We need a voice-controlled humanoid toy robot for our own brand, for children from about six. It should obey spoken commands, hand gestures and the 38 kHz infrared handset we already sell. It talks, records a short message, lights its eyes, dances, and moves over a smooth floor looking as if it walks, at 0.1 m/s or better. It also has to turn on the spot. Children should be able to set the arms and hands and turn the head themselves. They will force them, and that mustn't break anything.

Standing with its arms down it has to fit a box space 310 mm high, 200 mm wide and 115 mm deep, and it should weigh no more than 500 g. Expect a child to lean on the head with 110 N, kick a foot with 30 N and push a fist with 30 N. It charges from the micro-USB lead we pack with other toys (the plug's grip is 10.6 x 8.5 mm) in under two hours, and then dances for at least 20 minutes without a break. It must pass EN 71, ASTM F963 and IEC 62115, so the battery is out of reach without a tool and a jammed drive can't get hot.

We sell about 200,000 a year. It's a cheap product, so cost counts in every decision. A contract manufacturer will build it by hand on an ordinary toy line, and we may change manufacturer, so please don't rely on anything only one shop can do. Our service desk should be able to replace the battery with a screwdriver. Processes and suppliers are up to you.

# The design

## What a child does to it

At 500 g the robot weighs 4.9 N, so its own weight settles little. Rough handling does:

- 110 N on the head, or 55 N a leg.
- 30 N on a boot 59 mm below the knee: 1.8 N·m.
- 30 N on a fist 52 mm from the elbow and 80 mm from the shoulder: 1.6 and 2.4 N·m.

## Walking without lifting a foot

| Way to move | At the brief's limits | Result |
|---|---|---|
| Motors in the leg joints, feet lifted | 4.9 N × 34 mm = 167 mN·m at the hip in each step; six or more geared motors with position sensing | Too dear |
| One motor shuffling both feet | Cheapest | Can't turn on the spot |
| One driven wheel in each boot | Two plain motors | Chosen |

One boot runs while the other creeps at half speed, and the legs stride. Driven against each other, the boots take the legs to their stops and then turn the robot.

A boot pivoted only at the knee could tip. At 10° its front roller, 56 mm ahead of the drive wheel, would rise by 10 mm. So each thigh has a parallel link 10.6 mm behind and 9 mm below its joints, which keeps boot and pelvis level. The thighs swing 11° each way, giving 17 mm between the boots.

Two free parallelograms would let the body sink forward or back over both feet. A rocker in the pelvis therefore sends one thigh back as the other comes forward. A rod from each hip crank swings the arm about 16° against its own leg.

## A drive inside the shin

A size 130 motor stands shaft down in each shin. A worm would give the ratio in fewer gears, but it locks, and a child pushing the robot would load its teeth. An 8:24 crown stage and spur stages of 10:28, 10:28 and 10:26 can be driven backwards. They give 61:1.

- Speed: 9,000 rpm / 61 = 147 rpm on a 20 mm tyre, or 0.15 m/s with both boots running. If the waiting boot stood still in the walk, the body would make half of that, about 0.08 m/s. The program therefore lets it creep at half speed: (0.15 + 0.075) / 2 = 0.11 m/s, to be timed with the fuses below in place, and watched to see that it still looks like walking.
- Torque: 0.7 mN·m × 61 × 0.65 = 28 mN·m.
- Jam: the current is cut at 0.6 A, where the wheel gets 38 mN·m. As this depends on the program, each motor also has a resettable fuse on the main board, which holds 0.5 A and trips at 1 A. At rated load the motor draws 0.7 mN·m / 2.1 mN·m/A + 0.15 A = 0.48 A, which leaves little to spare. So the fuse has to be tested by jamming a motor with the program halted and the current left on, and by a 20-minute dance that mustn't trip it; it adds a part and takes a little speed. Warm, it holds less; if it trips, the dance must be eased or a larger fuse tried.

The drive wheel is 18 mm behind the knee and the roller 38 mm ahead. I estimate the centre of mass at 115 mm up. Stopping from 0.15 m/s can lift it 1.2 mm, and tipping over the drive wheels takes only 1.4 mm. A skid under each heel, 0.5 mm off the floor and about 33 mm behind the knee, raises that to 4 mm.

## Joints that give way

| Axis | Needs | Has |
|---|---|---|
| Drive wheel | 14 mN·m to slip (1.7 N, friction 0.8) | 28 mN·m |
| Shoulder | about 14 mN·m to hold the arm | toothed clutch, slips at an estimated 60 to 90 mN·m |
| Elbow | the forearm's weight | O-ring friction, to be tested |
| Wrist, neck | little | rubber pads, to be tested |

Without the clutch, 2.4 N·m at the shoulder's 5.4 mm crank would put 440 N on the arm rod, which buckles at about 27 N. With it, the rod sees about 17 N.

The elbow can't slip past its stops. They bear 5.4 mm from the pivot, so 30 N at the fist becomes 290 N. The upper arm's inner half is 3.5 mm thick at its lower end for this.

## Where the steel goes

- **Hip axle**, 3 mm: 55 N × 23 mm from pelvis wall to the mean line of floor contact gives about 480 MPa if it works alone. It is hardened boron steel.
- **Wheel axle**, 2 mm: 37 N × 4.75 mm gives about 225 MPa with the load straight down, and 55 N about 330 MPa if the robot is tipped back onto its wheels. Soft drawn steel may yield below 330 MPa, so the second case isn't shown: the axle needs wire with a higher yield, or hardening, and then a test.
- **Leg link**: at the worst angle its lever is 8.7 mm, so a kick puts 1,770 / 8.7 = 203 N on it. At its lower eye, where two walls of 1.3 × 3 mm are left, that is about 26 MPa.

A channel, the hip frame, joins pelvis and torso with six screws. Its ledges, with those on the waist, hold the torso's floor.

## Pieces and processes

| Pieces | Material | Process |
|---|---|---|
| Shells, frame, caps, fists | ABS | Injection moulding |
| Gearbox, most gears, wheels, cranks, rods, shoulder shafts | Acetal | Injection moulding |
| Crown gear | PA6 | Injection moulding |
| Leg and elbow links, rocker | PA6-GF30 | Injection moulding |
| Visor, sensor window, eye diffuser | PC | Injection moulding |
| Tyres | TPE | Injection moulding |
| Pins and axles | Cold-heading and boron steel | Cold heading; hip axle grooved on a lathe |
| Friction pads, cell pad | EPDM, foam | Die cutting |
| Microphone sleeve | Silicone | Rubber moulding |
| Clutch springs | Stainless steel | Coiling |
| Four boards | FR4 | Standard assembly |

At 200,000 a year moulds pay for themselves, and any toy maker can run them. They ask for walls near 1.6 mm, draft, and shells split so that bearings and screw bosses form in the halves. Limbs split into inner and outer halves, with most screws on the inner side.

Motors, fuses, cell, speaker, switches, infrared parts, screws, clips and O-rings are stock types.

## Power, ears and wires

A 37 × 25 × 6 mm, 0.5 Ah pouch cell lies in the back pack behind a lid with two screws. Motors at rated load, sound and lamps draw about 1.4 A, so it lasts 0.5 / 1.4 h, or about 21 minutes. Charging at 0.45 A takes 1.1 h plus the taper.

Three opaque tubes in the chest hold two infrared emitters and a receiver for gestures. The handset's receiver belongs behind a lower window, but isn't in the model yet. The microphone, in a silicone sleeve, sits behind three small holes.

Two leads from each motor run through knee, thigh and hip to the main board. Five pass the hollow neck. The arms have none. The chest's leads are long enough to plug in with the chest 50 mm off.

## Putting it together

1. Close the gearboxes, then build each leg in its boot's outer half.
2. Build the arms with their clutches, cranks and rods.
3. Join back, pack, hip frame and rear pelvis; add rocker and main board.
4. With the robot on its back, lay in the arms, key on the legs and thread both axles through.
5. Add head, waist, front pelvis and chest.
6. Plug in cell and speaker, close the lid, snap on the shin bands and test.

For service, two lid screws give access to the cell and its plug.

## Check against the brief

| Target | Verdict |
|---|---|
| 310 × 200 × 115 mm | Met: 275 × 172 × 100, arms straight and legs at full stride |
| 500 g | To be tested: estimated 450 g |
| 0.1 m/s, turning on the spot | To be tested: 0.11 m/s worked in the walk, less what the fuses take; also whether it still looks like walking, and turning |
| 110 N on the head | To be tested: the neck rests on a shelf in the back shell only, whose bending must be worked out first; the wheel axles need stronger steel |
| 30 N on a boot | To be tested: link near 26 MPa, and it might buckle when the boot is kicked from the front; its 3 mm shank must be worked out for 203 N, and thickened if too weak |
| 30 N on a fist | To be tested: elbow stop near 37 MPa, close to what ABS bears, so the stops need more wall or a longer lever; a sideways push, to which no joint yields, isn't worked out yet |
| Charge under 2 h, dance 20 min | To be tested: the 21 minutes leave little to spare, and an ageing cell uses that up, so the dance must draw less or the cell be larger; the charge's taper has to be timed |
| Micro-USB lead | To be tested: the grip fits its flat, but stays about 1.3 mm off the socket, which must move outward if the plug doesn't seat |
| Speech, message, eyes, gestures, handset | To be tested, with the controller's program, once the handset's receiver is added |
| Toy standards | To be tested: the lid needs a screwdriver, but the jam cut-off depends on the program, and behind it on fuses that still have to be tried |
| Battery change | Met: two screws and a plug |
| Arms, hands and head forced by a child | To be tested: only the shoulder slips all round; elbows, wrists and neck end on stops, of which the last two still need a strength sum |
| Ordinary toy line, any maker | Met: common processes, stock parts and hand assembly |
| Low cost | Not costed: moulds, parts and assembly must be priced before release |

Three more weak spots remain. The link's two bores have 0.24 mm of play together, so the body can nod by up to 1.6°; a spring would cure it at the price of another piece, and must go in if the nod shows in the walk. Sixty tapping screws cost assembly time, but they need no special equipment. Left and right limbs need moulds of their own.

design.py (build123d, millimetres) builds the pieces and their assembly, and ends with product, the parts list, where each made piece names the folder of its shop programs. Its other words: bodies: what moves as one, the first standing still; joins: how the copies of a body hold; joints: a tree, each at 0 in the pose drawn; holds_by: the pair that keeps a setting, or hand, or load; stops: copies that meet at the end of a range; loops: pins that close a linkage; couples: gears, screws, belts and cables; followers: pushed along until they touch; rolls: how it runs on the floor; springs: their two ends; cables: drawn only; order: each copy with the way it comes from, and how far; show: about six seconds of the product at work; along: threaded on before the wire is fixed; yearly: how many are made in a year; spec: the ratings, loads, sizes and flows of such a product; drives: what moves each axis; tools: tool points with their payload. Part 1 of 4:

FILE: design.py
"""Voice-controlled toy robot, 275 high. x is its left, y its back, z up; limbs are drawn for the left side."""

import math
from bisect import bisect
from functools import cache
from itertools import accumulate

from build123d import *


# ---------------------------------------------------------------- axes
LEG_X, THIGH_L, KNEE_Z = 34, 43.5, 89
STRIDE, SWING = 10, 11  # each thigh as it stands, and at its stop
HIP_Z = KNEE_Z + THIGH_L * math.cos(math.radians(STRIDE))
SHOULDER_X, SHOULDER_Z, SHOULDER_TILT = 33, 193.5, 10  # where the axis leaves the chest, and how it rises
ARM_OUT, ARM_L, FOREARM_L, ELBOW_BEND = 21.5, 28, 42, 28
ELBOW_RANGE, WRIST_RANGE, NECK_RANGE = 90, 90, 30
HEAD_Z = 241

# ---------------------------------------------------------------- mouldings, screws and pins
WALL, DRAFT, PLAY, CEMENT, PRESS = 1.6, 1, 0.2, 0.06, 0.08
PIN_PLAY, LEAD_IN = 0.12, 0.6  # of moulded bores on steel, and the chamfer where a pin is put in blind
SCREW_D, PILOT_D, CLEAR_D, BOSS_D, WELL_D, TUBE_D = 2.3, 1.8, 2.5, 5, 5, 7.2
HEAD_D, HEAD_H, FLANGE_D, WIDE_FLANGE_D = 4.4, 1.9, 7, 8
SMALL_SCREW_D, SMALL_PILOT_D, SMALL_FLANGE_D = 1.7, 1.35, 5.6
PEG_D, PEG_L, SHAFT_D, PIN_D, CHAMFER = 2.6, 3, 2, 3, 0.2
PAD_L, PAD_W, PAD_T, PAD_R, SQUEEZE = 6, 3.6, 2, 0.8, 0.5  # rubber friction pads in neck and wrists; the bearing's play takes 0.15 of the squeeze
PAD_CHEEK_T, PAD_CHEEK_H = 1, 1.4
BOARD_T, BOARD_HOLE = 1.2, 2.5
CAP_TILT = 18

# ---------------------------------------------------------------- head, about its middle
HELMET_R, HELMET_H, CHIN = 28.8, 31, -28.4
VISOR = [(0, -19.8, 90), (19.5, -17.6, 6), (24.4, -4, 30), (23.8, 6, 1.5), (12, 9.8, 40)]
VISOR_BACK = 9.5  # where its flange ends
BRIM = [(25, 4.6), (23.4, 10, 5), (12, 13.8, 40)]
BROW = [(25.8, 3.6), (23.5, 14.5, 20), (11, 26, 20)]
EAR_Z, EAR_D, EAR_X, EAR_CAP_D, EAR_PEG_D = -1, 17.6, 33, 12, 6
BAND_Y, BAND_T, CROWN = (-4.6, 10.4), 1.5, 34
HELMET_SCREWS = [(0, 23.5), (9, -23.05), (-9, -23.05)]
EYES = [(0, -0.6), (5.5, -4.2), (15, -1), (17.5, 1.6), (17.5, 4), (6.5, 4), (3, 6.6)]
EYE_X, EYE_Z, MASK_Y, MASK_T, EYE_BOARD_Y, EYE_SCREWS = 7, 0.6, -14, 1.2, -7, [(9, 16.5), (-9, 16.5)]
THROAT = (3.4, 2.6, 7.5)  # the plate under the chin: half width, height, and how far forward it stands
NECK_D, NECK_DRUM_D, NECK_DRUM_Z, NECK_LUG, NECK_LUG_T = 13, 17, (201.3, 205.5), 11, 1.6

# ---------------------------------------------------------------- torso: rows (z, half width, depth, fullness)
CHEST = [(151, 21, 17, 2.6), (160, 27.5, 22, 2.4), (170, 33, 25, 2.3), (178, 34, 26, 2.3), (190, 31.5, 25, 2.4), (200, 29, 20.5, 2.5), (207, 25.5, 15.5, 2.5), (211.5, 19, 10, 2.5)]
BACK_DEPTH = [20, 22, 22, 22, 22, 22, 20, 15]
BIB = [(176, 24, 27.8, 2.8), (190, 26, 27, 2.8), (200, 25, 23, 2.9), (208, 22, 18.1, 3), (215.5, 14.5, 11.4, 3)]
CHEST_Z, COLLAR_Z = (152.3, 210.5), 214
PECTORAL = [(0, 172), (11, 176.5), (19.5, 185.5), (22.7, 190.3), (40, 192.5), (40, 220)]
BELLY = [(14.6, 149), (23.6, 165, 14), (25.4, 186, 10), (24.4, 196)]
BIB_EDGE = [(0, 178), (10, 186), (15.5, 197), (19.5, 208), (19.5, 220)]
SCOOP = [(7, 207.5, 5), (15, 217)]
ARCH, ARCH_RIM = [(15, 149), (12, 156, 3), (6.5, 160, 2)], 1
RING_D, STUB_D, STUB_END = 27, 15.4, 8
LENS_Z, LENS_PITCH, LENS_D, LAMP_D, LAMP_L = 200, 9.8, 8.4, 5, 8.6  # three black tubes, each round a T-1 3/4 infrared part
ORNAMENT_Z, ORNAMENT_D, ORNAMENT_Y, KEY_D = 182.5, 25, -24.4, 11
KEY_TRAVEL, KEY_SPARE = 0.25, 0.3  # the switch's stroke, and the room that the key has beyond each end of it
WINDOW_Z, WINDOW_D, WINDOW_Y = 166, 7, -20.8
STUD_AT, STUD_WAY, STUD_D = (16.6, -19.9, 162.3), (0.42, -0.85, -0.32), 11.4
SOUND_HOLES, SOUND_D, MIC_AT = [(14.2, 175.3), (12.1, 171.5), (16.3, 171.5)], 1.7, (-14.2, 173)
SOUND_RECESS = [(10.8, 169.6, 0.5), (17.8, 169.6, 0.5), (17.8, 174.8, 0.5), (14.2, 177.6, 0.5), (10.8, 174.8, 0.5)]
SLEEVE_D, SLEEVE_BORE, SLEEVE_L = 7.8, 5.8, 6.6  # round the microphone
FLANK_AT, FLANK_ANGLE, PORT_Y, CHARGE_LAMP = (30, 166), -28, -7.6, -7.4  # the USB slot, and its lamp below it
BACK_Y, PACK_Y, LID_Y = 15.6, 30, 36
PACK = [(26, 155.5, 9), (35.5, 166, 9), (34, 197, 20), (28, 213.6, 12)]
PACK_BOSS_AT, PACK_BOSS = (23.4, 185), [(4.2, 33.2), (4.1, 35, 0.4), (3, 35.1), (2.9, 36, 0.4), (1.7, 36), (1.6, 34.6)]  # on each flank: (y, z), and rings (radius, x)
TORSO_SCREWS = [(16.5, 203.8), (25, 176.5), (-16.5, 203.8), (-25, 176.5)]
PACK_SCREWS, LID_SCREWS = [(24, 193.5), (-24, 193.5)], [(27, 184.8), (-27, 184.8)]
MAIN_Y, MAIN_SCREWS = 12, [(15.5, 171.5), (-15.5, 171.5)]
MOTOR_FUSES = [(5, 184), (-5, 184)]  # on the main board, clear of its plugs
SENSOR_Y, SENSOR_SCREWS = -12.2, [(13, 191.5), (-13, 191.5)]
POWER_Y, POWER_SCREWS = -5, [(20.4, 170.8), (-20.4, 170.8)]
CELL, CELL_Z, CELL_Y, FOAM, FOAM_R = (37, 25, 6), 188.5, 18.7, (30, 20, 5), 2  # pouch cell 602535, and the foam that presses it into its bay
CONNECTOR_L, CONNECTOR_T, CELL_CONNECTOR, SPEAKER_CONNECTOR = 13, 4.8, (7.8, 170.1), (5.8, 206)  # in the leads, under the lid: (width, z)
SPEAKER_D, SPEAKER_Z, SPEAKER_Y, CLAMP_Y, CLAMP_X, CLAMP_T = 28, 185, 33.4, 29.5, 18.5, 1.4
LOOM_WINDOW = (4.8, 159, 164.6)  # half width, bottom, top: passes the leads' plugs from the torso into the pack

# ---------------------------------------------------------------- plugs on the boards, clear of the arms' rods
PLUG_H, PLUG_PITCH = 5.7, 1.25  # Molex PicoBlade, 1 A, mated; with two poles it passes the thigh's wire hole
HEAVY_H, HEAVY_PITCH = 8, 2  # JST PH, 2 A, mated
MAIN_PLUGS = {"left": (2.7, 170), "right": (-2.7, 170), "power": (-6.1, 177), "speaker": (0, 174.6), "sensors": (0, 191.4), "eyes": (0, 195.8)}
POWER_PLUGS, SENSOR_PLUG, EYE_PLUG, FOIL_PAD = {"main": (-6.9, 165.6), "cell": (6.2, 166.4)}, (0, 191.4), (0, 8), (6, 11.6)

# ---------------------------------------------------------------- waist and pelvis
WAIST_W = 15.8
WAIST = [(142, 15, 2.7), (150, 15, 2.7), (153, 17.4, 2.6), (157, 18.8, 2.5), (162, 19.6, 2.5)]  # (z, depth, fullness)
CRESCENT = [(0, 139.4, 22), (10, 141, 9), (16, 146.5, 3), (16, 160.7)]
PELVIS = [(0, 109.5, 150, 23.4), (9, 110.5, 150, 22.4), (16, 112.8, 149.6, 20), (22, 113.8, 148.6, 18.6)]  # (x, bottom, top, depth)
PELVIS_W, PELVIS_RIM = 20.8, 1.6
SHIELD = [(8, 105), (16.5, 117.5, 12), (19.6, 133, 1), (13.5, 139.6, 1), (13.5, 152)]
PLATE = [(2.8, 118, 0.8), (6.1, 124, 3), (4.8, 134.5, 1)]
PELVIS_SCREWS = [(9, 116.8), (-9, 116.8)]
FRAME_Y, FRAME_T, FRAME_Z, FRAME_SCREW_X, FRAME_ROWS = 12, 2, (125.4, 166.5), 10.4, (128, 137.6, 162)  # a channel from the hips into the torso
FRAME_LOW, FRAME_HIGH = ([(side * FRAME_SCREW_X, z) for z in rows for side in (1, -1)] for rows in (FRAME_ROWS[:2], FRAME_ROWS[2:]))
LEDGE_X, LEDGE_Z = 18.6, 149.7  # the ledges that take the torso's floor between them

# ---------------------------------------------------------------- walking linkage
LINK, LINK_AXLE_D, LINK_SLEEVE_D = (10.6, -9), 4, 7  # the parallel link lies this far behind and below hip and knee
CRANK_R, CRANK_X, CRANK_T, CRANK_HUB_R, JOURNAL_D, KEY_FLATS, KEY_L = 8, 12.6, 2.4, 5.1, 8, 5.6, 7
BALL_D, BALL_X, BALL_FLATS = 5, 11, 4
ROD_L, ROD_X, ROD_T, ROD_PIN_D, TOP_PIN_D, TOP_PIN_END = 59.4, 11.25, 2.3, 4.6, 3.6, -24.4
SHOULDER_CRANK_R, SHAFT_TAIL, SHAFT_DRUM, SHAFT_DRUM_D = 5.4, -19.8, (-11, -1.8), 18
ARM_JOURNAL_D, SPIGOT_D, SPIGOT_FLATS, SPIGOT_END = 9, 6, 4.6, 25.5
CLUTCH_KEY_D, CLUTCH_KEY_L, CLUTCH_KEY_LEAD = 8.8, 2.2, 0.5  # the spigot's root: wide, so that the ring slides on it under torque
CLUTCH_X, CLUTCH_D, CLUTCH_TEETH, CLUTCH_H, CLUTCH_T = -6.4, 15, 24, 0.4, 2.5
SPRING_WIRE, SPRING_D, SPRING_COILS, SPRING_FREE = 0.8, 8.4, 3.5, 11
ROCKER_Y, ROCKER_T, ROCKER_POST_D, FRAME_SPIGOT_L = 5.8, 4, 6, 4
AXLE_END, CLIP_X, CLIP_T, CLIP_GROOVE = 13.4, 11.6, 0.6, 2.3  # from the thigh's middle; E-clip DIN 6799

# ---------------------------------------------------------------- arm: rows (down from the joint, front, back, inner side, outer side, seam)
UPPER_ARM = [(-24.5, -3, 3, -6.8, -1.8, -4.2), (-20.5, -9, 9, -12.5, 2, -3.4), (-15, -12.5, 12.5, -17, 5.8, -2.8), (-3, -14.5, 14.5, -15.2, 11.2, -2.4), (8, -14.5, 14.5, -12.8, 13.2, -0.6), (16, -12, 13, -10.4, 12.8, 2), (22.5, -8, 9, -8.4, 9.4, 3.8)]
ARM_END, ARM_SCREW, ARM_SEAT = 21.5, (7.4, 10), -2.8
STOP_WALL = 3.5  # the inner shell's lower end, which the elbow's stops bear on
SHOULDER_CAP_AT, SHOULDER_CAP_D = (12.3, 0, 1), 9
ELBOW_R, ELBOW_W, ELBOW_OUT, EYE_R = 6.5, 4, 8.6, 5.8
FOREARM = [(7.2, -5.4, -1, -2, 8), (10.5, -8.2, 5.5, -5, 11), (15, -12, 10, -7.4, 14.6), (23, -15, 13, -9.8, 19), (34, -15.5, 14, -11.2, 20.6), (45, -13.4, 13, -11.2, 19.4), (58, -8.4, 8.4, -9, 15)]
FOREARM_EDGE = [(-20, -24), (-4.4, -14.6), (4.4, -10.4), (7.6, -7.5), (30, -7.8), (30, -56.4), (12.6, -56.8, 2), (9, -48, 8), (0, -43.6, 20), (-20, -40.4)]
FOREARM_LINES = [[(6.8, -9), (7, -20, 60), (8.2, -38, 60), (11, -57)], [(7, -16.3), (20, -16.3)]]  # panel lines, seen from the front
FOREARM_CAP_AT, FOREARM_CAP_D = (18.8, -1, -21), 17
FOREARM_SCREWS, TANG_W, TANG_END, WEB = [(0, -21), (7.6, -25.8)], 3.6, -32.4, 1.8  # the elbow link's tang: half width, end, half thickness
ELBOW_PIN_D, O_RING, O_RING_SQUEEZE = 6, 1.5, 0.25  # the ring's cord, and its squeeze with the link against the far cheek of the fork
WRIST_D, WRIST_DRUM_D, WRIST_DRUM, WRIST_FLATS, WRIST_LUG, WRIST_LUG_T = 6, 10, (-36, -40), 4.6, 7.6, 3
FIST = [(0, -8.5, 7.4, 8.2, 4.4), (7, -11.7, 8.4, 9.5, 4.2), (13, -11.5, 6.6, 9.3, 3.4), (18.6, -9.4, 2, 8.6, 1.8)]  # (down, inner, outer, half depth, corner)
FINGER_W = 4.4

# ---------------------------------------------------------------- thigh, about the hip
DRUM = [(-17, 17.2, 15), (18, 17.2, 15), (20, -19.6, 9), (-17, -18, 16)]
DRUM_IN, DRUM_OUT, HIP_CAP_X = 12.6, 11.4, 16
SHANK = [(6, -13, 12, 7.5, 2.6), (12, -16.5, 15.5, 10.4, 2.8), (20, -17, 17, 11.2, 3), (28, -15, 17, 10.8, 3.2), (39, -12.6, 16.5, 6.8, 4)]
TONGUE_R, TONGUE_W = 12, 6.5
THIGH_PLATE = [(-10, -19, 2), (-10, -28.5, 2), (9, -29, 2), (9, -21, 2)]
THIGH_SCREWS, HIP_CAP_PEGS, WIRE_HOLE = [(-10, -5), (10, 6)], [(-10, 5.5), (2, -11.5)], (0, 10.5)

# ---------------------------------------------------------------- boot, about the floor under the knee
SOLE, BOOT_TOP, KNUCKLE_R, KNUCKLE_X, BAND_STEP = 2, 86.4, 14, 17, 1
SHIN = [(1, -22, 33.5, 22.6), (30, -20.5, 30, 21.9), (60, -17.5, 25.6, 20.2), (74, -16.4, 23.6, 19.3), (88, -15.4, 19, 18)]  # (z, front, back, half width)
TOE = [(33.5, -21, -8, 6, 2.5), (28, -36.5, 4, 15.2, 2.6), (22, -44.2, 12, 19.1, 2.6), (16, -48, 16, 21, 2.6), (9, -49.8, 17, 22.1, 2.6), (4.5, -49.8, 17, 22.2, 2.6), (1, -47.6, 15, 20.6, 2.6)]
TOE_INSERT, TOE_INSERT_Z, WELT_Z = [(7, -43, 11), (14, -36, 10), (13.6, -22.2, 1)], 20, 8
TOE_SEAM = [(-21, 35), (-21, 22, 20), (-17.8, 9, 10), (-17.8, 1)]  # where the toe meets the shin
BAND_LOW = [(-30, 62.6), (-10, 62.6, 8), (-1.5, 57.6, 6), (40, 81)]
BAND_HIGH = [(40, 92), (-2, 68.6, 7), (-9.4, 76.2, 8), (-30, 76.2)]
BAND_CATCH = (18.5, -0.8, 70.6)  # a pawl on each side of the shin holds the band down
SKID = [(28.2, 2.3), (30.6, 0.5, 1), (33.25, 0.5, 0.4), (33.25, 2.3)]  # under the heel: stops it rearing as it starts or on a slope
DISH = [(-15, 92), (0, 70.5, 7), (18, 92)]
ANKLE, ANKLE_D, ANKLE_X, ANKLE_CAP_D, KNEE_CAP_D = (-2, 28), 26, 27, 14.4, 17.4
BOOT_SCREWS = [((-43, 15.8), -2), ((17.7, 64), 5), ((0, KNEE_Z), -TONGUE_W - 0.3)]  # place, and where boss and well meet

# ---------------------------------------------------------------- boot drive
MODULE, SHIFT, BACKLASH = 0.5, 0.3, 0.05
PINION_T, CROWN_T, SMALL_T, LARGE_T, AXLE_T = 8, 24, 10, 28, 26
WHEEL_D, RIM_D, TYRE_BORE, WHEEL_X, WHEEL_W, WHEEL_Y = 20, 16, 15.4, 9.6, 7, 18
LUGS, LUG_W, LUG_L, LUG_H = 12, 2, 2.6, 0.7  # round the middle of the rim: they turn the tyre and keep it on
IDLER_D, IDLER_W, IDLER_Y = 11, 14, -38
TRAIN_ANGLES = (145, 150, 90)  # from the axle on to each shaft
GEAR_X = {"crown": -4.3, "second": -1, "third": 1.6, "axle": 4}
GEAR_W, PINION_W, PINION_L, CROWN_PLAY = 2, 3.4, 4.5, 0.05
GATE_RING, GATE_LAND = 0.4, 0.4  # the gate round each gear's bore: how wide it is, and how high its stub may stand
CASE = [(26.5, 1.5, 8.4), (14.6, 1.5, 5), (-9.2, 13, 8), (-9.2, 69.5, 2), (13.85, 69.5, 2), (13.85, 45, 2), (26.5, 31, 6)]
CASE_W, CASE_WALL, CASE_SCREWS, CASE_PEGS = 9, 1.3, [(20.2, 25), (-5.2, 37.8), (10.2, 37.8)], [(2, 58), (14, 30)]
MOTOR_D, MOTOR_FLATS, MOTOR_L, MOTOR_SHAFT_L, MOTOR_BOSS_D = 20.1, 15.1, 25, 9, 6.1  # size 130

# ---------------------------------------------------------------- shapes that many pieces use
X, Y, Z = Vector(1, 0, 0), Vector(0, 1, 0), Vector(0, 0, 1)
SIDE, FRONT, TOP = Plane.YZ, Plane.XZ, Plane.XY  # (y, z) rising to the left; (x, z) rising forward; (x, y) rising up
REAR = Plane((0, 0, 0), x_dir=-X, z_dir=Y)  # (-x, z) rising backward
CUT, KEEP = Mode.SUBTRACT, Mode.INTERSECT


def tan(degrees):
    return math.tan(math.radians(degrees))


def polar(r, degrees, about=(0, 0)):
    return about[0] + r * math.cos(math.radians(degrees)), about[1] + r * math.sin(math.radians(degrees))


def both(corners):
    """An outline that is symmetric about u = 0, from its right half."""
    return [*corners, *((-u, *rest) for u, *rest in corners[::-1] if u)]


def flipped(corners):
    return [(-u, *rest) for u, *rest in corners[::-1]]


def oblong(u0, u1, v0, v1, r=0):
    return [(u0, v0, r), (u1, v0, r), (u1, v1, r), (u0, v1, r)]


def outline(corners, inset=0.0):
    """A closed wire through corners (u, v) or (u, v, radius), each side moved inward by inset."""
    points = [Vector(*c[:2]) for c in corners]
    hand = math.copysign(1, sum(a.cross(b).Z for a, b in zip(points, points[1:] + points[:1])))
    bends = []
    for k, corner in enumerate(corners):
        a, b = (points[k] - points[k - 1]).normalized(), (points[(k + 1) % len(points)] - points[k]).normalized()
        at = points[k] + Z.cross(a + b) * (hand * inset / (1 + a.dot(b)))
        r = max(corner[2] - inset * math.copysign(1, hand * a.cross(b).Z), 0.15) if corner[2:] and corner[2] else 0
        half = math.acos(max(-1, min(1, a.dot(b)))) / 2
        bends.append((at - a * r * math.tan(half), at + (b - a).normalized() * r * (1 / math.cos(half) - 1) if r else None, at + b * r * math.tan(half)))
    edges = []
    for (start, middle, end), (following, _, _), a, b in zip(bends, bends[1:] + bends[:1], points, points[1:] + points[:1]):
        assert (following - end).dot(b - a) > -1e-6, f"the radii at {a} and {b} overlap"
        if middle is not None:
            edges.append(Edge.make_three_point_arc(start, middle, end))
        if (following - end).length > 1e-6:
            edges.append(Edge.make_line(end, following))
    return Wire(edges)


def stroke(points, width):
    """The corners of a narrow strip along points (u, v) or (u, v, radius)."""
    path = [Vector(*p[:2]) for p in points]
    ways = [(b - a).normalized() for a, b in zip(path, path[1:])]
    sides = ([], [])
    for p, at, a, b in zip(points, path, ways[:1] + ways, ways + ways[-1:]):
        for side, sign in zip(sides, (1, -1)):
            q = at + Z.cross(a + b) * (sign * width / 2 / (1 + a.dot(b)))
            side.append((q.X, q.Y, p[2] - sign * math.copysign(width / 2, a.cross(b).Z) if p[2:] else 0))
    return sides[0] + sides[1][::-1]


def stack(levels, plane=TOP, ruled=True):
    """A solid through levels (height, corners) or (height, corners, inset) over the plane."""
    return Solid.make_loft([plane.offset(h) * outline(*shape) for h, *shape in levels], ruled)


def slab(corners, h0, h1, plane=TOP, draft=DRAFT, inset=0.0):
    """An outline raised from h0 to h1, narrowing by the draft."""
    if not draft:
        return Solid.extrude(Face(plane.offset(h0) * outline(corners, inset)), plane.z_dir * (h1 - h0))
    return stack([(h0, corners, inset), (h1, corners, inset + abs(h1 - h0) * tan(draft))], plane)


def pad(corners, h0, h1, edge, plane=TOP, draft=DRAFT, inset=0.0):
    """A slab with its far edge rounded."""
    block = slab(corners, h0, h1, plane, draft, inset)
    return block.fillet(edge, block.faces().sort_by(Axis(plane.origin, plane.z_dir))[-1 if h1 > h0 else 0].edges())


def post(at, h0, h1, d, plane=TOP, draft=0.5):
    """A round boss, pin or hole at (u, v): d across at h0, narrowing toward h1 (a negative draft widens it)."""
    base = Plane(plane.from_local_coords((*at, h0)), x_dir=(plane.x_dir + plane.y_dir * 0.6).normalized(), z_dir=plane.z_dir * math.copysign(1, h1 - h0))
    return Solid.make_cone(d / 2, d / 2 - abs(h1 - h0) * tan(draft), abs(h1 - h0), base) if draft else Solid.make_cylinder(d / 2, abs(h1 - h0), base)


def turned(profile, plane=TOP, at=(0, 0), inset=0.0):
    """A profile of corners (radius, height) or (radius, height, fillet), revolved about the plane's normal."""
    return plane * (Pos(*at) * (Rot(0, 0, 31) * Solid.revolve(Face(Plane.XZ * outline(profile, inset)), 360, Axis.Z)))


def box(x0, x1, y0, y1, z0, z1):
    return Solid.make_box(abs(x1 - x0), abs(y1 - y0), abs(z1 - z0), Plane((min(x0, x1), min(y0, y1), min(z0, z1))))


def section(s, a0, a1, top, n, mid, slope):
    """Half a section at s: a0 to a1 wide at height mid, reaching to top. n: 2 an ellipse, 3 full, 6 nearly square; 0 has facets."""
    a, half, high = (a0 + a1) / 2, (a1 - a0) / 2, top - mid
    if n < 1:
        corners = [(1, 0), (0.9, 0.5), (0.42, 1), (-0.42, 1), (-0.9, 0.5), (-1, 0)]
        return Wire.make_polygon([(s, a + half * u, mid + high * v) for u, v in corners])
    lean = min(slope * abs(high), 0.6 * half)
    turns = [k * math.pi / 400 for k in range(401)]
    rise = [math.sin(t) ** (2 / n) if 0 < k < 400 else 0 for k, t in enumerate(turns)]
    fine = [(a + (half - lean * r) * math.copysign(abs(math.cos(t)) ** (2 / n), math.cos(t)), mid + high * r) for t, r in zip(turns, rise)]
    run = [0, *accumulate(math.dist(p, q) for p, q in zip(fine, fine[1:]))]
    spots = [(bisect(run, way := run[-1] * k / 12) - 1, way) for k in range(1, 12)]
    points = [Vector(s, *p) for p in (fine[0], *([u + (v - u) * (way - run[i]) / (run[i + 1] - run[i]) for u, v in zip(fine[i], fine[i + 1])] for i, way in spots), fine[-1])]
    ways = [Vector(0, -lean, way * high).normalized() * (run[-1] / 12) for way in (1, -1)]
    return Wire([Edge.make_spline(points, ways, parameters=list(range(13)), scale=False), Edge.make_line(points[-1], points[0])])


def even(rows, count):
    """Rows at even steps, on curves that pass through the given ones and never overshoot them."""
    steps = [math.hypot(b[0] - a[0], max(abs(v - u) for u, v in zip(a[1:4], b[1:4]))) for a, b in zip(rows, rows[1:])]
    rates = [[(v - u) / h for u, v in zip(a, b)] for a, b, h in zip(rows, rows[1:], steps)]
    slopes = [rates[0], *([2 * p * q / (p + q) if p * q > 0 else 0 for p, q in zip(a, b)] for a, b in zip(rates, rates[1:])), rates[-1]]
    out = []
    for i in range(count):
        s, k = i * sum(steps) / (count - 1), 0
        while k < len(steps) - 1 and s > steps[k]:
            s, k = s - steps[k], k + 1
        t, h = s / steps[k], steps[k]
        out.append([(1 + 2 * t) * (1 - t) ** 2 * a + t * (1 - t) ** 2 * h * p + t * t * (3 - 2 * t) * b + t * t * (t - 1) * h * q for a, b, p, q in zip(rows[k], rows[k + 1], slopes[k], slopes[k + 1])])
    return out


def body(rows, wall, plane, sink=0.0, count=14):
    """Half a smooth body through rows (s, a0, a1, top, n, mid), its skin moved inward by wall; sink carries it on past the seam."""
    rows = [(*r, 0)[:6] for r in rows]
    rows = rows if len(rows) == count else even(rows, count)
    wires = []
    for k, (s, a0, a1, top, n, mid) in enumerate(rows):
        before, after = rows[max(k - 1, 0)], rows[min(k + 1, count - 1)]
        slopes = [(after[i] - before[i]) / (after[0] - before[0]) for i in (1, 2, 3)]
        cosines, way = [1 / math.hypot(1, m) for m in slopes], math.copysign(1, top - mid)
        shift = wall * (slopes[1] * cosines[1] - slopes[0] * cosines[0] + way * slopes[2] * cosines[2]) / 3  # the skin moves along s as well
        a0, a1, top = a0 + wall / cosines[0] + slopes[0] * shift, a1 - wall / cosines[1] + slopes[1] * shift, top - way * wall / cosines[2] + slopes[2] * shift
        if a1 - a0 > 2 and way * (top - mid) > 0.8:
            wires.append(plane * section(s + shift, a0, a1, top, n, mid - way * sink, tan(2) / min(cosines[:2])))
    return Solid.make_loft(wires)


def hand(part, side):
    """A left piece as it is (side 1), or its mirror image for the right (side -1)."""
    return part if side > 0 else part.mirror(SIDE)


def bore(at, h0, tight, h1, d, plane=SIDE):
    """A hole that two core pins form: d across where they meet, with draft to both ends."""
    return turned([(0, h0), *((d / 2 + abs(h - tight) * tan(0.55), h) for h in (h0, tight, h1)), (0, h1)], plane, at)


def mouth(at, h, way, d, plane=SIDE, lead=LEAD_IN):
    """The lead-in of a hole that starts at h and runs that way."""
    return turned([(0, h - way * 0.1), (d / 2 + lead + 0.1, h - way * 0.1), (d / 2 - 0.1, h + way * (lead + 0.1)), (0, h + way * (lead + 0.1))], plane, at)


def tie(at, to, plane=SIDE, width=4.4):
    """A web that joins a boss to the wall beside it."""
    return slab(stroke([at, to], width), 0, 45, plane, -0.55)


def boss(at, seat=0, plane=SIDE):
    """The boss that a screw cuts into, from its seat to the wall."""
    return post(at, seat, 45, BOSS_D, plane, -0.5)


def pilot(at, seat=0, depth=8, plane=SIDE, d=PILOT_D):
    """Its hole, with a lead-in."""
    way, r = math.copysign(1, depth), d / 2 + 0.03
    return turned([(0, seat - way * 0.5), (r + 0.32, seat - way * 0.5), (r, seat + way * 0.4), (r - abs(depth) * tan(0.55), seat + depth), (0, seat + depth)], plane, at)


def tube(at, seat=0, plane=SIDE, socket=1):
    """The tube that a screw's head lies in; its end takes the boss as a spigot."""
    return post(at, seat - socket, 45, TUBE_D, plane, -0.5)


def well(at, seat=0, plane=SIDE, socket=1):
    """The hole in that tube: socket, clearance for the shank, and the driver's way."""
    return turned([(0, seat - socket - 0.5), (BOSS_D / 2 + 0.1, seat - socket - 0.5), (BOSS_D / 2 + 0.06, seat), (CLEAR_D / 2, seat), (CLEAR_D / 2, seat + WALL), (WELL_D / 2, seat + WALL), (WELL_D / 2 + 0.5, seat + 50), (0, seat + 50)], plane, at)


def past_seam(ribs, plane=SIDE, seam=0):
    """What of these bosses and tubes stands out beyond the seam."""
    beyond = slab(oblong(-300, 300, -300, 300), seam, seam - 40, plane, 0)
    return [solid for rib in ribs if (end := rib & beyond) for solid in end.solids()]


def seat(plane, d, depth=0.5):
    """A shallow conical seat for a cemented cap, with all that stands over it."""
    return turned([(0, -depth), (d / 2 - depth + CEMENT, -depth), (d / 2 + 5 + CEMENT, 5), (0, 5)], plane)


def double_d(d, flats, h0, h1, plane=TOP, at=(0, 0), draft=0.0):
    """A round shaft or hole with two flats, above and below."""
    return post(at, h0, h1, d, plane, draft) & slab(oblong(at[0] - d, at[0] + d, at[1] - flats / 2, at[1] + flats / 2), h0, h1, plane, draft)


def pad_cheeks(low, high, face, plane):
    """A rib at each end of a friction pad, which takes its drag."""
    inner = PAD_L / 2 + PLAY
    cheek = oblong(inner, inner + PAD_CHEEK_T, low, high)
    return [slab(corners, face + PAD_T - PAD_CHEEK_H, 25, plane, -0.5) for corners in (cheek, flipped(cheek))]


# ---------------------------------------------------------------- skins: each gives its shape moved inward by wall
UPRIGHT = Plane((0, 0, 0), x_dir=Z, z_dir=-Y)  # rows rise, the shell opens to the back or front
ACROSS = Plane((0, 0, 0), x_dir=X, z_dir=-Y)  # rows run from right to left
HANGING = Plane((0, 0, 0), x_dir=-Z, z_dir=X)  # rows run down, the shell opens sideways
SHOULDER = Plane((SHOULDER_X, 0, SHOULDER_Z), x_dir=Y, z_dir=X + Z * tan(SHOULDER_TILT))


def pair(*solids):
    return [hand(solid, side) for solid in solids for side in (1, -1)]


@cache
def helmet(wall=0.0):
    arc = Edge.make_ellipse(HELMET_H - wall, HELMET_R - wall, Plane((0, 0, 0), x_dir=Z, z_dir=Y), 0, 180)
    return Rot(0, 0, 90) * Solid.revolve(Face(Wire([arc, Edge.make_line(arc @ 1, arc @ 0)])), 360, Axis.Z)


def torso_trim(top, wall, plane, depth=40):
    """The torso's flat bottom, its top and the scoop round the neck."""
    (x, z, r), (rim_x, rim_z) = SCOOP
    edge = x + (rim_x - x) * (top - z) / (rim_z - z)
    return slab(both([(45, CHEST_Z[0]), (45, top), (edge, top, 1.6), (x, z, r)]), -float(wall > 0), depth, plane, 0.7, wall)


@cache
def chest(wall=0.0):
    return body([(z, -w, w, d, n) for z, w, d, n in CHEST], wall, UPRIGHT, float(wall > 0))


@cache
def bib(wall=0.0):
    return body([(z, -w, w, d, n) for z, w, d, n in BIB], wall, UPRIGHT, float(wall > 0), 10)


@cache
def back(wall=0.0):
    rows = [(z, -w, w, -d, 3.2) for (z, w, *_), d in zip(CHEST, BACK_DEPTH)]
    return body(rows, wall, UPRIGHT, float(wall > 0)) & torso_trim(CHEST_Z[1], wall, REAR, BACK_Y - wall)


@cache
def pelvis(way, wall=0.0):
    """The front (way 1) or the rear (way -1)."""
    rows = [(x, low, high, way * depth, 2.4) for x, low, high, depth in flipped(PELVIS)[:-1] + PELVIS]
    return body(rows, wall, ACROSS, float(wall > 0), 13) & slab(oblong(-PELVIS_W, PELVIS_W, 100, 160), -float(wall > 0), 30, FRONT if way > 0 else REAR, DRAFT, wall)


@cache
def waist(wall=0.0):
    return body([(z, -WAIST_W, WAIST_W, d, n) for z, d, n in WAIST], wall, UPRIGHT, float(wall > 0), 10)


@cache
def shin(wall=0.0, step=0.0):
    """step: how much further the wall moves in toward the top, where the band lies on it."""

    def half(front, back, wide):
        return [(-3, front - 3 * tan(1.5)), (wide, front + wide * tan(1.5), 7), (wide, back - wide * tan(1.5), 10.5), (-3, back + 3 * tan(1.5))]

    return stack([(z, half(*row), wall + step * min(max((z - 30) / 25, 0), 1)) for z, *row in even(SHIN, 7)], ruled=False)


@cache
def toe(wall=0.0):
    return body([(-z, *row) for z, *row in TOE], wall, HANGING, float(wall > 0))


@cache
def toe_dome(wall):
    """Both sides of the toe's top as one."""
    half = toe(wall) & box(0, 30, -60, 0, 15, 40)
    return half + half.mirror(SIDE)


@cache
def upper_arm(way, wall=0.0):
    """The outer (way 1) or inner (way -1) shell, built as if it were an outer one."""
    rows = [(s, a0, a1, way * sides[way > 0], 0, way * seam) for s, a0, a1, *sides, seam in even(UPPER_ARM, 12)]
    end, knuckle_x = oblong(-30, 30, -ARM_END, 30), ELBOW_W + PLAY  # its lower end is drafted both ways from the elbow's knuckle
    trim = slab(end, -8, 25, SIDE, 0.6, wall) if wall else stack([(-8, end, 0.14), (knuckle_x, end), (25, end, 0.24)], SIDE)
    return body(rows, wall, HANGING, float(wall > 0), 12) & trim


@cache
def forearm(way, wall=0.0):
    rows = [(s, a0, a1, way * sides[way > 0], 2.6) for s, a0, a1, *sides in FOREARM]
    return body(rows, wall, HANGING, float(wall > 0))


@cache
def drum(wide, wall=0.0):
    """Half the hip drum, with a rounded edge."""
    return pad(DRUM, -float(wall > 0), wide - wall, max(3 - wall, 0.6), SIDE, 4, wall)


# ---------------------------------------------------------------- boot drive
AXLE = (WHEEL_Y, WHEEL_D / 2)
THIRD = polar(MODULE * (SMALL_T + AXLE_T) / 2 + BACKLASH, TRAIN_ANGLES[0], AXLE)
SECOND = polar(MODULE * (SMALL_T + LARGE_T) / 2 + BACKLASH, TRAIN_ANGLES[1], THIRD)
FIRST = polar(MODULE * (SMALL_T + LARGE_T) / 2 + BACKLASH, TRAIN_ANGLES[2], SECOND)
MOTOR_AT = (FIRST[0], FIRST[1] + 4.5 + MOTOR_SHAFT_L)
RATIOS = (AXLE_T / SMALL_T, LARGE_T / SMALL_T, LARGE_T / SMALL_T, CROWN_T / PINION_T)
CASE_ROOM = CASE_W - CASE_WALL
CROWN_L, COMPOUND_L, AXLE_GEAR_L = 5.7, GEAR_W + PINION_W, 3.4
SHAFT_L, WHEEL_AXLE_L, IDLER_PIN_L, LINK_PIN_L = 16.4, CASE_W + WHEEL_X + WHEEL_W, 24, 14


def spur(teeth, shift, h0, h1):
    """An involute gear, pressure angle 20, with a tooth on +x."""
    pitch, pressure = MODULE * teeth / 2, math.radians(20)
    base, root, tip = pitch * math.cos(pressure), pitch + MODULE * (shift - 1.2), pitch + MODULE * (shift + (1 if shift > 0 else 1.1))

    def half(r):
        angle = math.acos(min(base / r, 1))
        return math.degrees((math.pi / 2 + 2 * shift * math.tan(pressure) - 0.06) / teeth + math.tan(pressure) - pressure - math.tan(angle) + angle)

    flank, edges = (root, (root + tip) / 2, tip), []
    for k in range(teeth):
        rising, falling, following = ([polar(r, 360 * (k + step) / teeth + way * half(r)) for r in flank] for step, way in ((0, -1), (0, 1), (1, -1)))
        edges += [Edge.make_three_point_arc(*rising), Edge.make_line(rising[2], falling[2]), Edge.make_three_point_arc(*falling[::-1]), Edge.make_line(falling[0], following[0])]
    return Solid.extrude(Face(Pos(0, 0, h0) * Wire(edges)), (0, 0, h1 - h0))


def make_motor_pinion():
    with BuildPart() as pinion:
        add(spur(PINION_T, SHIFT, 0, PINION_L))
        Cylinder((SHAFT_D - PRESS) / 2, 3 * PINION_L, mode=CUT)
    return pinion.part


def make_crown_gear():
    web, inner, outer = 1.5, 5.9, 6.9
    flank = [(0, 0.46, 0.66), (0.7, 0.33, 0.4), (1.15, 0.19, 0.1)]  # (height, half thickness at the inner and at the outer end); the pinion's teeth reach two modules in
    tooth = stack([(web + h, [(inner + h / 20, -a), (outer - h / 20, -b), (outer - h / 20, b), (inner + h / 20, a)]) for h, a, b in flank])
    with BuildPart() as gear:
        add(post((0, 0), 0, web, 2 * outer + 0.3, draft=0))
        with PolarLocations(0, CROWN_T):
            add(tooth)
        add(spur(SMALL_T, SHIFT, web, CROWN_L))
        Cylinder((SHAFT_D + PIN_PLAY) / 2, 3 * CROWN_L, mode=CUT)
    return gear.part


def make_compound_gear():
    with BuildPart() as gear:
        add(spur(LARGE_T, -SHIFT, 0, GEAR_W))
        add(spur(SMALL_T, SHIFT, GEAR_W, COMPOUND_L))
        Cylinder((SHAFT_D + PIN_PLAY) / 2, 3 * COMPOUND_L, mode=CUT)
    return gear.part


def make_axle_gear():
    with BuildPart() as gear:
        add(spur(AXLE_T, -SHIFT, 0, 3))
        add(post((0, 0), 3, AXLE_GEAR_L, 5, draft=0))
        Cylinder((SHAFT_D - PRESS) / 2, 3 * AXLE_GEAR_L, mode=CUT)
    return gear.part


def wire_pin(d, length, grooves=(), lead=CHAMFER):
    with BuildPart() as pin:
        with BuildSketch(Plane.XY):
            Circle(d / 2)
        extrude(amount=length)
        chamfer(pin.edges().filter_by(GeomType.CIRCLE), lead)
        for z in grooves:
            add(turned(oblong(CLIP_GROOVE / 2, d, z, z + CLIP_T + 0.05)), mode=CUT)
    return pin.part


def make_gear_shaft():
    return wire_pin(SHAFT_D, SHAFT_L)


def make_wheel_axle():  # knurled under gear and wheel
    return wire_pin(SHAFT_D, WHEEL_AXLE_L)


def make_idler_pin():
    return wire_pin(SHAFT_D, IDLER_PIN_L)


def make_link_pin():  # knurled where it is pressed into the boot's outer half
    return wire_pin(PIN_D, LINK_PIN_L, lead=LEAD_IN)


def roller(d, wide, bore, rim):
    """A wheel cored from both sides."""
    with BuildPart() as wheel:
        add(turned([(bore / 2, 0), (d / 2, 0, 0.4), (d / 2, wide, 0.4), (bore / 2, wide)]))
        for face, floor in ((-0.1, wide / 2 - 0.8), (wide + 0.1, wide / 2 + 0.8)):
            add(turned([(2.2, face), (d / 2 - rim, face), (d / 2 - rim - 0.1, floor), (2.3, floor)]), mode=CUT)
        add(post((0, 0), -1, wide + 1, bore, draft=0), mode=CUT)
    return wheel.part


def rim_lugs():
    lug = slab(oblong(-LUG_W / 2, LUG_W / 2, (WHEEL_W - LUG_L) / 2, (WHEEL_W + LUG_L) / 2), RIM_D / 2 - 0.8, RIM_D / 2 + LUG_H, SIDE, 0)
    return [Rot(0, 0, 360 * k / LUGS) * lug for k in range(LUGS)]


def make_wheel():
    with BuildPart() as wheel:
        add([roller(RIM_D, WHEEL_W, SHAFT_D - PRESS, 1.4), *rim_lugs()])
    return wheel.part


def make_idler():
    return roller(IDLER_D, IDLER_W, SHAFT_D + PLAY, 1.4)


def make_tyre():  # stretched over the rim, with a pocket for each lug
    with BuildPart() as tyre:
        add(turned([(TYRE_BORE / 2, 0), (WHEEL_D / 2, 0, 1), (WHEEL_D / 2, WHEEL_W, 1), (TYRE_BORE / 2, WHEEL_W)]))
        add(rim_lugs(), mode=CUT)
    return tyre.part


def case_notches():
    """The opening for the motor's terminals."""
    return [slab(oblong(MOTOR_AT[0] - 8, MOTOR_AT[0] + 8, MOTOR_AT[1] + MOTOR_L - 1, 75), -1, 3.4, SIDE)]


def gate_relief(at, x):
    """A recess in a gear's seat, in which the stub of its gate turns freely."""
    return post(at, x - 0.1, x + GATE_LAND + 0.1, SHAFT_D + PIN_PLAY + 2 * GATE_RING + PLAY, SIDE, DRAFT)


def gearbox_half(cover):
    """The half with the screw bosses, or the cover with the screw heads."""
    ends = [(FIRST, GEAR_X["crown"], CROWN_L), (SECOND, GEAR_X["second"], COMPOUND_L), (THIRD, GEAR_X["third"], COMPOUND_L)]
    seats = [(at, (CROWN_PLAY if cover and at == FIRST else 0.1) + (-x if cover else x + length)) for at, x, length in ends]
    y, z = MOTOR_AT
    sockets = [(at, 0, SIDE, float(at != CASE_SCREWS[1])) for at in CASE_SCREWS]
    ribs = [tube(*at) if cover else boss(at[0]) for at in sockets] + [post(at, x, CASE_W, 3.8, SIDE, -0.5) for at, x in seats if x < CASE_ROOM - 0.3]
    ribs.append(slab(oblong(-12, 16, z - 1.3, z - 0.05), 0, CASE_W, SIDE, -0.5) - post((0, y), z - 3, z + 1, MOTOR_BOSS_D + 0.1, TOP, 0))  # shelf for the motor
    ribs.append(tie(CASE_SCREWS[1], (-12, CASE_SCREWS[1][1]), width=4.8))
    if cover:
        ribs.append(post((AXLE[0] + 4.2, AXLE[1]), 0.2 - GEAR_X["axle"], CASE_W, 2, SIDE, -0.5))  # thrust pad for the axle gear
        ribs.append(post((FIRST[0], FIRST[1] + 5.8), CROWN_PLAY - GEAR_X["crown"], CASE_W, 2.4, SIDE, -0.5))  # backs the crown gear behind its mesh
        ribs += [tie(at, (at[0], z - 0.6), width=5.8) for at in CASE_SCREWS[1:]]
    with BuildPart() as half:
        add(pad(CASE, 0, CASE_W, 1.2, SIDE, 0.6))
        add(slab(CASE, -1, CASE_ROOM, SIDE, 0.6, CASE_WALL).cut(*ribs), mode=CUT)
        add(past_seam(ribs))
        add([post(at, CASE_W - 0.5, CASE_W + 2.5, 3, SIDE) for at in CASE_PEGS])
        add([post(at, SHAFT_L / 2 + 0.05, -8, SHAFT_D + 0.06, SIDE, -0.55) for at, _ in seats] + [post(AXLE, 0, 12, SHAFT_D + PIN_PLAY, SIDE, 0)], mode=CUT)
        add([well(*at) if cover else pilot(at[0], 0, 7.6) for at in sockets] + case_notches(), mode=CUT)
        if cover:
            add([gate_relief(at, x) for at, x in seats], mode=CUT)
    return half.part


def make_gearbox_case():
    return gearbox_half(False)


def make_gearbox_cover():
    return hand(gearbox_half(True), -1)


# ---------------------------------------------------------------- boot
KNEE, KNEE_LINK = (0, KNEE_Z), (LINK[0], KNEE_Z + LINK[1])
FORK, KNEE_POST_D, LINK_BOSS_X = TONGUE_W + 0.3, BOSS_D + 0.1, 1.8


def sole_trim(wall=0.0):
    """Sole and top of the boot."""
    return slab([(-70, SOLE), (50, SOLE), (50, BOOT_TOP), (-70, BOOT_TOP)], -float(wall > 0), 35, SIDE, 0.6, wall)


def dish(wall=0.0):
    return slab(DISH, 14.6 - wall, 26, SIDE, -8, -wall)


def knuckle(wall=0.0):
    r, x = KNUCKLE_R, KNUCKLE_X
    if wall:
        return turned([(0, -1), (r - wall + 0.1, -1), (r - wall - 0.2, x - 5.2 - wall / 3), (r - 3.2 - wall / 2, x - 2 - wall), (0, x - 2 - wall)], SIDE, KNEE)
    return turned([(0, FORK), (r, FORK), (r - 0.15, x - 5.2, 2), (r - 3, x - 2, 1), (9.2, x - 1.8), (8.9, x, 0.4), (0, x)], SIDE, KNEE)


def ankle(wall=0.0):
    r, x = ANKLE_D / 2 - wall, ANKLE_X - wall
    steps = [(r - 0.8, x - 2.6), (r - 4, x)] if wall else [(r - 0.6, x - 3), (r - 1.8, x - 2.6), (r - 4.4, x, 1)]
    return turned([(0, 18), (r, 18), *steps, (0, x)], SIDE, ANKLE)


def band_catch():
    """Ramped on top; underneath it follows the band's upper edge."""
    x, y, z = BAND_CATCH
    pawl = stack([(x - 0.4, oblong(y - 3, y + 3, z - 1, z + 2.4)), (x + 0.85, oblong(y - 2.5, y + 2.5, z - 1, z + 0.6))], SIDE)
    return pawl - slab([*BAND_LOW, *BAND_HIGH], x - 1, x + 1, SIDE, -0.6, -0.13)


def boot_room(wall):
    return ((shin(wall, BAND_STEP) + toe(wall)) & sole_trim(wall)) - dish(wall) + knuckle(wall) + ankle(wall)


def boot_notches(outer):
    """Openings that start at the seam: for the thigh, the toe insert, the idler, the gearbox and the wheel."""
    notches = [slab(oblong(-TONGUE_R - 0.6, 14.6, BOOT_TOP - 2.3, KNEE_Z + 20), -1, FORK, SIDE, 0.6)]
    notches.append(slab(oblong(IDLER_Y - 5.6, IDLER_Y + 5.6, -3, SOLE + WALL + 0.6), -1, IDLER_W / 2 + 0.3, SIDE))
    notches.append(slab(oblong(8.6, 27, -3, SOLE + WALL + 0.6), -1, WHEEL_X + WHEEL_W + 0.8 if outer else CASE_W + 0.4, SIDE))
    return notches + [slab(both(TOE_INSERT), TOE_INSERT_Z - 0.2, 40)]


def boot_wells(outer):
    return [] if outer else [well(at, -x, SIDE, float(at != KNEE)) for at, x in BOOT_SCREWS]


@cache
def boot_half(outer):
    ribs = [(boss(at, x) if outer else tube(at, -x)) for at, x in BOOT_SCREWS[:2]]
    ribs += [post(at, CASE_W + 0.1, 30, 5.4, SIDE, -0.5) for at in CASE_PEGS]
    ribs += [post((IDLER_Y, IDLER_D / 2), IDLER_W / 2 + 0.3, 30, 4.8, SIDE, -0.5), post(KNEE_LINK, LINK_BOSS_X, 30, 5.6, SIDE, -0.5)]
    ribs += [post(KNEE, FORK, 30, TUBE_D, SIDE, -0.5), slab(stroke([KNEE_LINK, (LINK[0], 72)], 1.3), 2.2, 30, SIDE, -0.5)]
    pin_seat = post(KNEE_LINK, LINK_PIN_L / 2, 0, PIN_D - 0.02, SIDE, 0) if outer else post(KNEE_LINK, LINK_PIN_L / 2 + 0.2, 0, PIN_D + 0.06, SIDE, -0.55)
    welt = slab(oblong(-60, -15, WELT_Z - 0.4, WELT_Z + 0.4), -1, 25, SIDE, -0.5) - toe(0.5) - shin()
    seam = slab(stroke(TOE_SEAM, 0.6), -1, 25, SIDE, -0.5) - toe(0.4)
    with BuildPart() as half:
        add(shin(BAND_STEP) & sole_trim())
        fillet(half.faces().sort_by(Axis.Z)[-1].edges().filter_by(lambda edge: edge.center().X > 1), 2.4)
        add(dish(), mode=CUT)
        add(shin() & slab([(40, SOLE), *BAND_LOW[::-1], (-30, SOLE)], 0, 35, SIDE, 0.6))
        add([(toe() & sole_trim()) - welt - seam, knuckle(), ankle()])
        add([slab(SKID, 0, 7, SIDE), band_catch()])
        if not outer:
            add(turned([(0, 10), (2.4, 10), (2, 17.6, 1.2), (0, 17.6)], SIDE, (-21.4, 27.6)))  # bump on the instep
            add(post(ANKLE, ANKLE_X - 1, ANKLE_X + 0.7, 12, SIDE, 25))
        add(boot_room(WALL).cut(*ribs), mode=CUT)
        add(boot_notches(outer) + boot_wells(outer), mode=CUT)
        add(past_seam(ribs) + ([post(KNEE, FORK + 0.5, -FORK, KNEE_POST_D, SIDE, 0.55)] if outer else []))
        add([post(at, CASE_W, 18.2, 3.1, SIDE, 0.55) for at in CASE_PEGS] + [post(KNEE_LINK, 0, 15, 2, SIDE, 0.55)], mode=CUT)
        add([post((IDLER_Y, IDLER_D / 2), IDLER_PIN_L / 2 + 0.2, 0, SHAFT_D + 0.06, SIDE, -0.55), pin_seat, mouth(KNEE_LINK, LINK_BOSS_X, 1, PIN_D, lead=0.4)], mode=CUT)
        if outer:
            add([pilot(at, x, depth) for (at, x), depth in zip(BOOT_SCREWS, (10, 11, 14))], mode=CUT)
            add([post(KNEE, KNUCKLE_X + 1, 8.6, PEG_D + 2 * CEMENT, SIDE, 0.55), post(ANKLE, ANKLE_X + 1, 22, PEG_D + CEMENT, SIDE, 0)], mode=CUT)
        else:
            add(boot_wells(outer), mode=CUT)
    return half.part


def make_boot_outer_left():
    return boot_half(True)


def make_boot_outer_right():
    return hand(boot_half(True), -1)


def make_boot_inner_left():
    return hand(boot_half(False), -1)


def make_boot_inner_right():
    return boot_half(False)


BUCKLE = Plane((0, -16.6, 72), x_dir=X, z_dir=-Y + Z * tan(4.5))  # on the band's front


def make_shin_band():
    strap = slab([*((y, z + 0.1, *r) for y, z, *r in BAND_LOW), *BAND_HIGH], 0, 30, SIDE, 0) & slab(oblong(-30, 14.6, 50, 77.2, 2), 0, 30, SIDE, 0)
    with BuildPart() as band:
        add(pair(shin(-0.25) & strap))
        add(pad(oblong(-7.6, 7.6, -6.2, 4, 2.4), -0.2, 0.9, 0.4, BUCKLE, 8))
        add(pad(oblong(-6.4, 6.4, -4.8, 8.2, 2), -1.4, 1.6, 0.6, BUCKLE, 8, -0.15))
        add(pad(oblong(-4.4, 4.4, -3.4, -0.4, 1.4), 1.4, 2.1, 0.4, BUCKLE, 10))
        add(pair(shin(BAND_STEP - CEMENT) & box(0, 30, -30, 30, 50, 87)), mode=CUT)
    return band.part


def make_toe_insert():
    with BuildPart() as insert:
        add(toe_dome(-0.25) & slab(both(TOE_INSERT), TOE_INSERT_Z, 40, inset=0.1))
        add(toe_dome(WALL + CEMENT) & slab(both(TOE_INSERT), TOE_INSERT_Z, 40, inset=-1.2) & slab(oblong(-20, 20, -50, -23), 18, 40))  # flange
        add(toe_dome(WALL + 1), mode=CUT)
    return insert.part


def cap(d, top, peg=True):
    """A round cap with the profile top, on a cemented peg or in a conical seat."""
    under = [(0, -PEG_L), (PEG_D / 2 - 0.3, -PEG_L), (PEG_D / 2, 0.3 - PEG_L), (PEG_D / 2, 0), (d / 2, 0)] if peg else [(0, -0.5), (d / 2 - 0.5, -0.5), (d / 2, 0)]
    with BuildPart() as piece:
        with BuildSketch(Plane.XZ):
            add(Face(outline(under + top)))
        revolve(axis=Axis.Z)
    return piece.part


def make_knee_cap():
    return cap(KNEE_CAP_D, [(8.6, 0.9, 0.4), (4, 1.7, 18), (0, 1.7)])


def make_ankle_cap():
    return cap(ANKLE_CAP_D, [(7.1, 1, 0.4), (5.4, 1), (5, 1.4), (0, 1.4)])


# ---------------------------------------------------------------- thigh
THIGH_KNEE = (0, -THIGH_L)

TONGUE = [(-TONGUE_R, -30), (-TONGUE_R, -THIGH_L - TONGUE_R, TONGUE_R), (2, -THIGH_L - TONGUE_R, 1.8), (6, -THIGH_L - 1, 3), (15.6, -THIGH_L + 4, 2), (15.6, -30)]


LINK_R, LINK_ANGLE = math.hypot(*LINK), math.degrees(math.atan2(LINK[1], LINK[0]))


def link_slot(wide):
    """The link's axle swings in this slot, and its ends stop the leg."""
    r, half = LINK_R, LINK_AXLE_D / 2 + 0.3
    ends = [LINK_ANGLE + way * (SWING - math.degrees(0.3 / r)) for way in (-1, 1)]
    edges = [Edge.make_three_point_arc(*(polar(r + way * half, a) for a in (ends[0], LINK_ANGLE, ends[1]))) for way in (1, -1)]
    edges += [Edge.make_three_point_arc(polar(r + half, a), polar(half, a + way * 90, polar(r, a)), polar(r - half, a)) for a, way in zip(ends, (-1, 1))]
    return Solid.extrude(Face(SIDE.offset(wide - 2) * Wire(edges)), X * 4)


def link_cradle():
    """A wall round the path of the link's sleeve, which keeps the eye under the slot until the axle is in."""
    half = LINK_SLEEVE_D / 2 + 0.4
    ends = [polar(LINK_R * tan(SWING) + half, LINK_ANGLE + way * 90, polar(LINK_R - 0.1, LINK_ANGLE)) for way in (1, -1)]
    path = [(y, z, half - 0.05) for y, z, _ in stroke(ends, 2 * half)]
    return slab(path, 4, 20, SIDE, -0.55, -1) - slab(path, 3, 21, SIDE, 0.55)


def thigh_notches():
    """The way out for the link and the motor's wires."""
    return [slab([(5, -THIGH_L - 4), (15.6, -THIGH_L), (14.3, -THIGH_L + 6), (5, -THIGH_L + 3)], -1, TONGUE_W - WALL - 0.1, SIDE)]


def thigh_skin(wide, wall=0.0):
    shank = body(SHANK, wall, HANGING, float(wall > 0), 10) & slab(oblong(-30, 30, -THIGH_L + 6, 0), -float(wall > 0), 20, SIDE, DRAFT, wall)
    shank -= turned([(0, TONGUE_W - 0.1 - wall), (KNUCKLE_R + 0.4 + wall, TONGUE_W - 0.1 - wall), (KNUCKLE_R + 1 + wall, 14), (0, 14)], SIDE, THIGH_KNEE)
    return drum(wide, wall) + shank + slab(TONGUE, -float(wall > 0), TONGUE_W - wall, SIDE, DRAFT, wall)


def thigh_holes(outer):
    """What is formed from outside: the screws' wells and the crank's socket."""
    return [] if outer else [well(at) for at in THIGH_SCREWS] + [double_d(JOURNAL_D + 0.06, KEY_FLATS + 0.1, DRUM_IN + 1, DRUM_IN - KEY_L - 0.2, SIDE, draft=0.55), mouth((0, 0), DRUM_IN, -1, JOURNAL_D, lead=0.4)]


@cache
def thigh_half(outer):
    wide = DRUM_OUT if outer else DRUM_IN
    ribs = [(boss if outer else tube)(at) for at in THIGH_SCREWS] + [post((0, 0), 0, 20, 6.4, SIDE, -0.5), post(THIGH_KNEE, 0, 20, 8.4, SIDE, -0.5), tie(THIGH_KNEE, (7, -THIGH_L - 2.6), width=6)]
    ribs += [post(at, wide - PEG_L - 0.6, 20, 5, SIDE, -0.5) for at in HIP_CAP_PEGS] + [link_cradle()] if outer else [post((0, 0), wide - KEY_L - WALL, 20, 10.8, SIDE, -0.5)]
    knee_x = TONGUE_W - WALL / 2  # each half's bore suits the knee's post where it sits
    knee_d = KNEE_POST_D - 2 * (FORK + 0.5 - (knee_x if outer else -knee_x)) * tan(0.55) + PIN_PLAY + 0.02
    plate = (body(SHANK, -0.6, HANGING, 0, 10) & slab(THIGH_PLATE, 7.2, 14, SIDE, 3)) - turned([(0, 10.1), (0.9, 10.1), (3.2, 12.4), (0, 12.4)], SIDE, (-6.6, -22))
    with BuildPart() as half:
        add([thigh_skin(wide), plate])
        add(thigh_skin(wide, WALL).cut(*ribs), mode=CUT)
        add(past_seam(ribs))
        add(thigh_notches() + thigh_holes(outer), mode=CUT)
        add([bore((0, 0), -1, wide - (WALL / 2 if outer else KEY_L + 0.9), 20, PIN_D + PIN_PLAY), bore(THIGH_KNEE, -1, knee_x, 20, knee_d), link_slot(wide)], mode=CUT)
        add([mouth((0, 0), 0, 1, PIN_D, lead=0.5), mouth(THIGH_KNEE, 0, 1, knee_d, lead=0.5)], mode=CUT)
        if outer:
            add([pilot(at, 0, 9.5) for at in THIGH_SCREWS] + [post(at, 5, 20, PEG_D + CEMENT, SIDE, 0) for at in HIP_CAP_PEGS], mode=CUT)
        else:
            add(post(WIRE_HOLE, wide - 2, 20, 7, SIDE, 0), mode=CUT)
    return half.part


def make_thigh_outer_left():
    return thigh_half(True)


def make_thigh_outer_right():
    return hand(thigh_half(True), -1)


def make_thigh_inner_left():
    return hand(thigh_half(False), -1)


def make_thigh_inner_right():
    return thigh_half(False)


def hip_dome(wall=0.0):
    return turned([(0, DRUM_OUT - 1 if wall else DRUM_OUT + 0.5), (10.4 - 2 * wall, DRUM_OUT - 1 if wall else DRUM_OUT + 0.5), (10 - 2 * wall, DRUM_OUT + 2.2 - wall, 0.8), (4, HIP_CAP_X - wall, 6), (0, HIP_CAP_X - wall)], SIDE)


@cache
def hip_cap():
    with BuildPart() as piece:
        add([pad(DRUM, DRUM_OUT, DRUM_OUT + 1.4, 0.8, SIDE, 3, 3.2), hip_dome()])
        add(hip_dome(1.4), mode=CUT)
        add([post(at, DRUM_OUT + 0.5, DRUM_OUT - PEG_L, PEG_D, SIDE, 0) for at in HIP_CAP_PEGS])
    return piece.part


def make_hip_cap_left():
    return hip_cap()


def make_hip_cap_right():
    return hand(hip_cap(), -1)


def make_leg_link():
    end = DRUM_OUT - WALL - 0.3
    with BuildPart() as link:
        with BuildSketch(SIDE):
            Circle(LINK_SLEEVE_D / 2 + 0.1)
            with Locations(THIGH_KNEE):
                Circle(2.9)
            with Locations((0, -THIGH_L / 2)):
                Rectangle(3.4, THIGH_L)
        extrude(amount=1.5, both=True)
        add([post((0, 0), 0, way * end, LINK_SLEEVE_D, SIDE) for way in (1, -1)])
        add([bore(at, -12, 0, 12, d + PIN_PLAY) for at, d in (((0, 0), LINK_AXLE_D), (THIGH_KNEE, PIN_D))], mode=CUT)
        for way in (1, -1):
            add([mouth((0, 0), way * end, -way, LINK_AXLE_D, lead=0.9), mouth(THIGH_KNEE, way * 1.5, -way, PIN_D, lead=0.4)], mode=CUT)
    return link.part


HIP_AXLE_L, LINK_AXLE_L = 2 * (LEG_X + AXLE_END), 2 * (LEG_X + DRUM_OUT - 0.2)  # the hip caps keep the link's axle in
HIP_GROOVES = (AXLE_END - CLIP_X - CLIP_T - 0.05, HIP_AXLE_L - AXLE_END + CLIP_X)
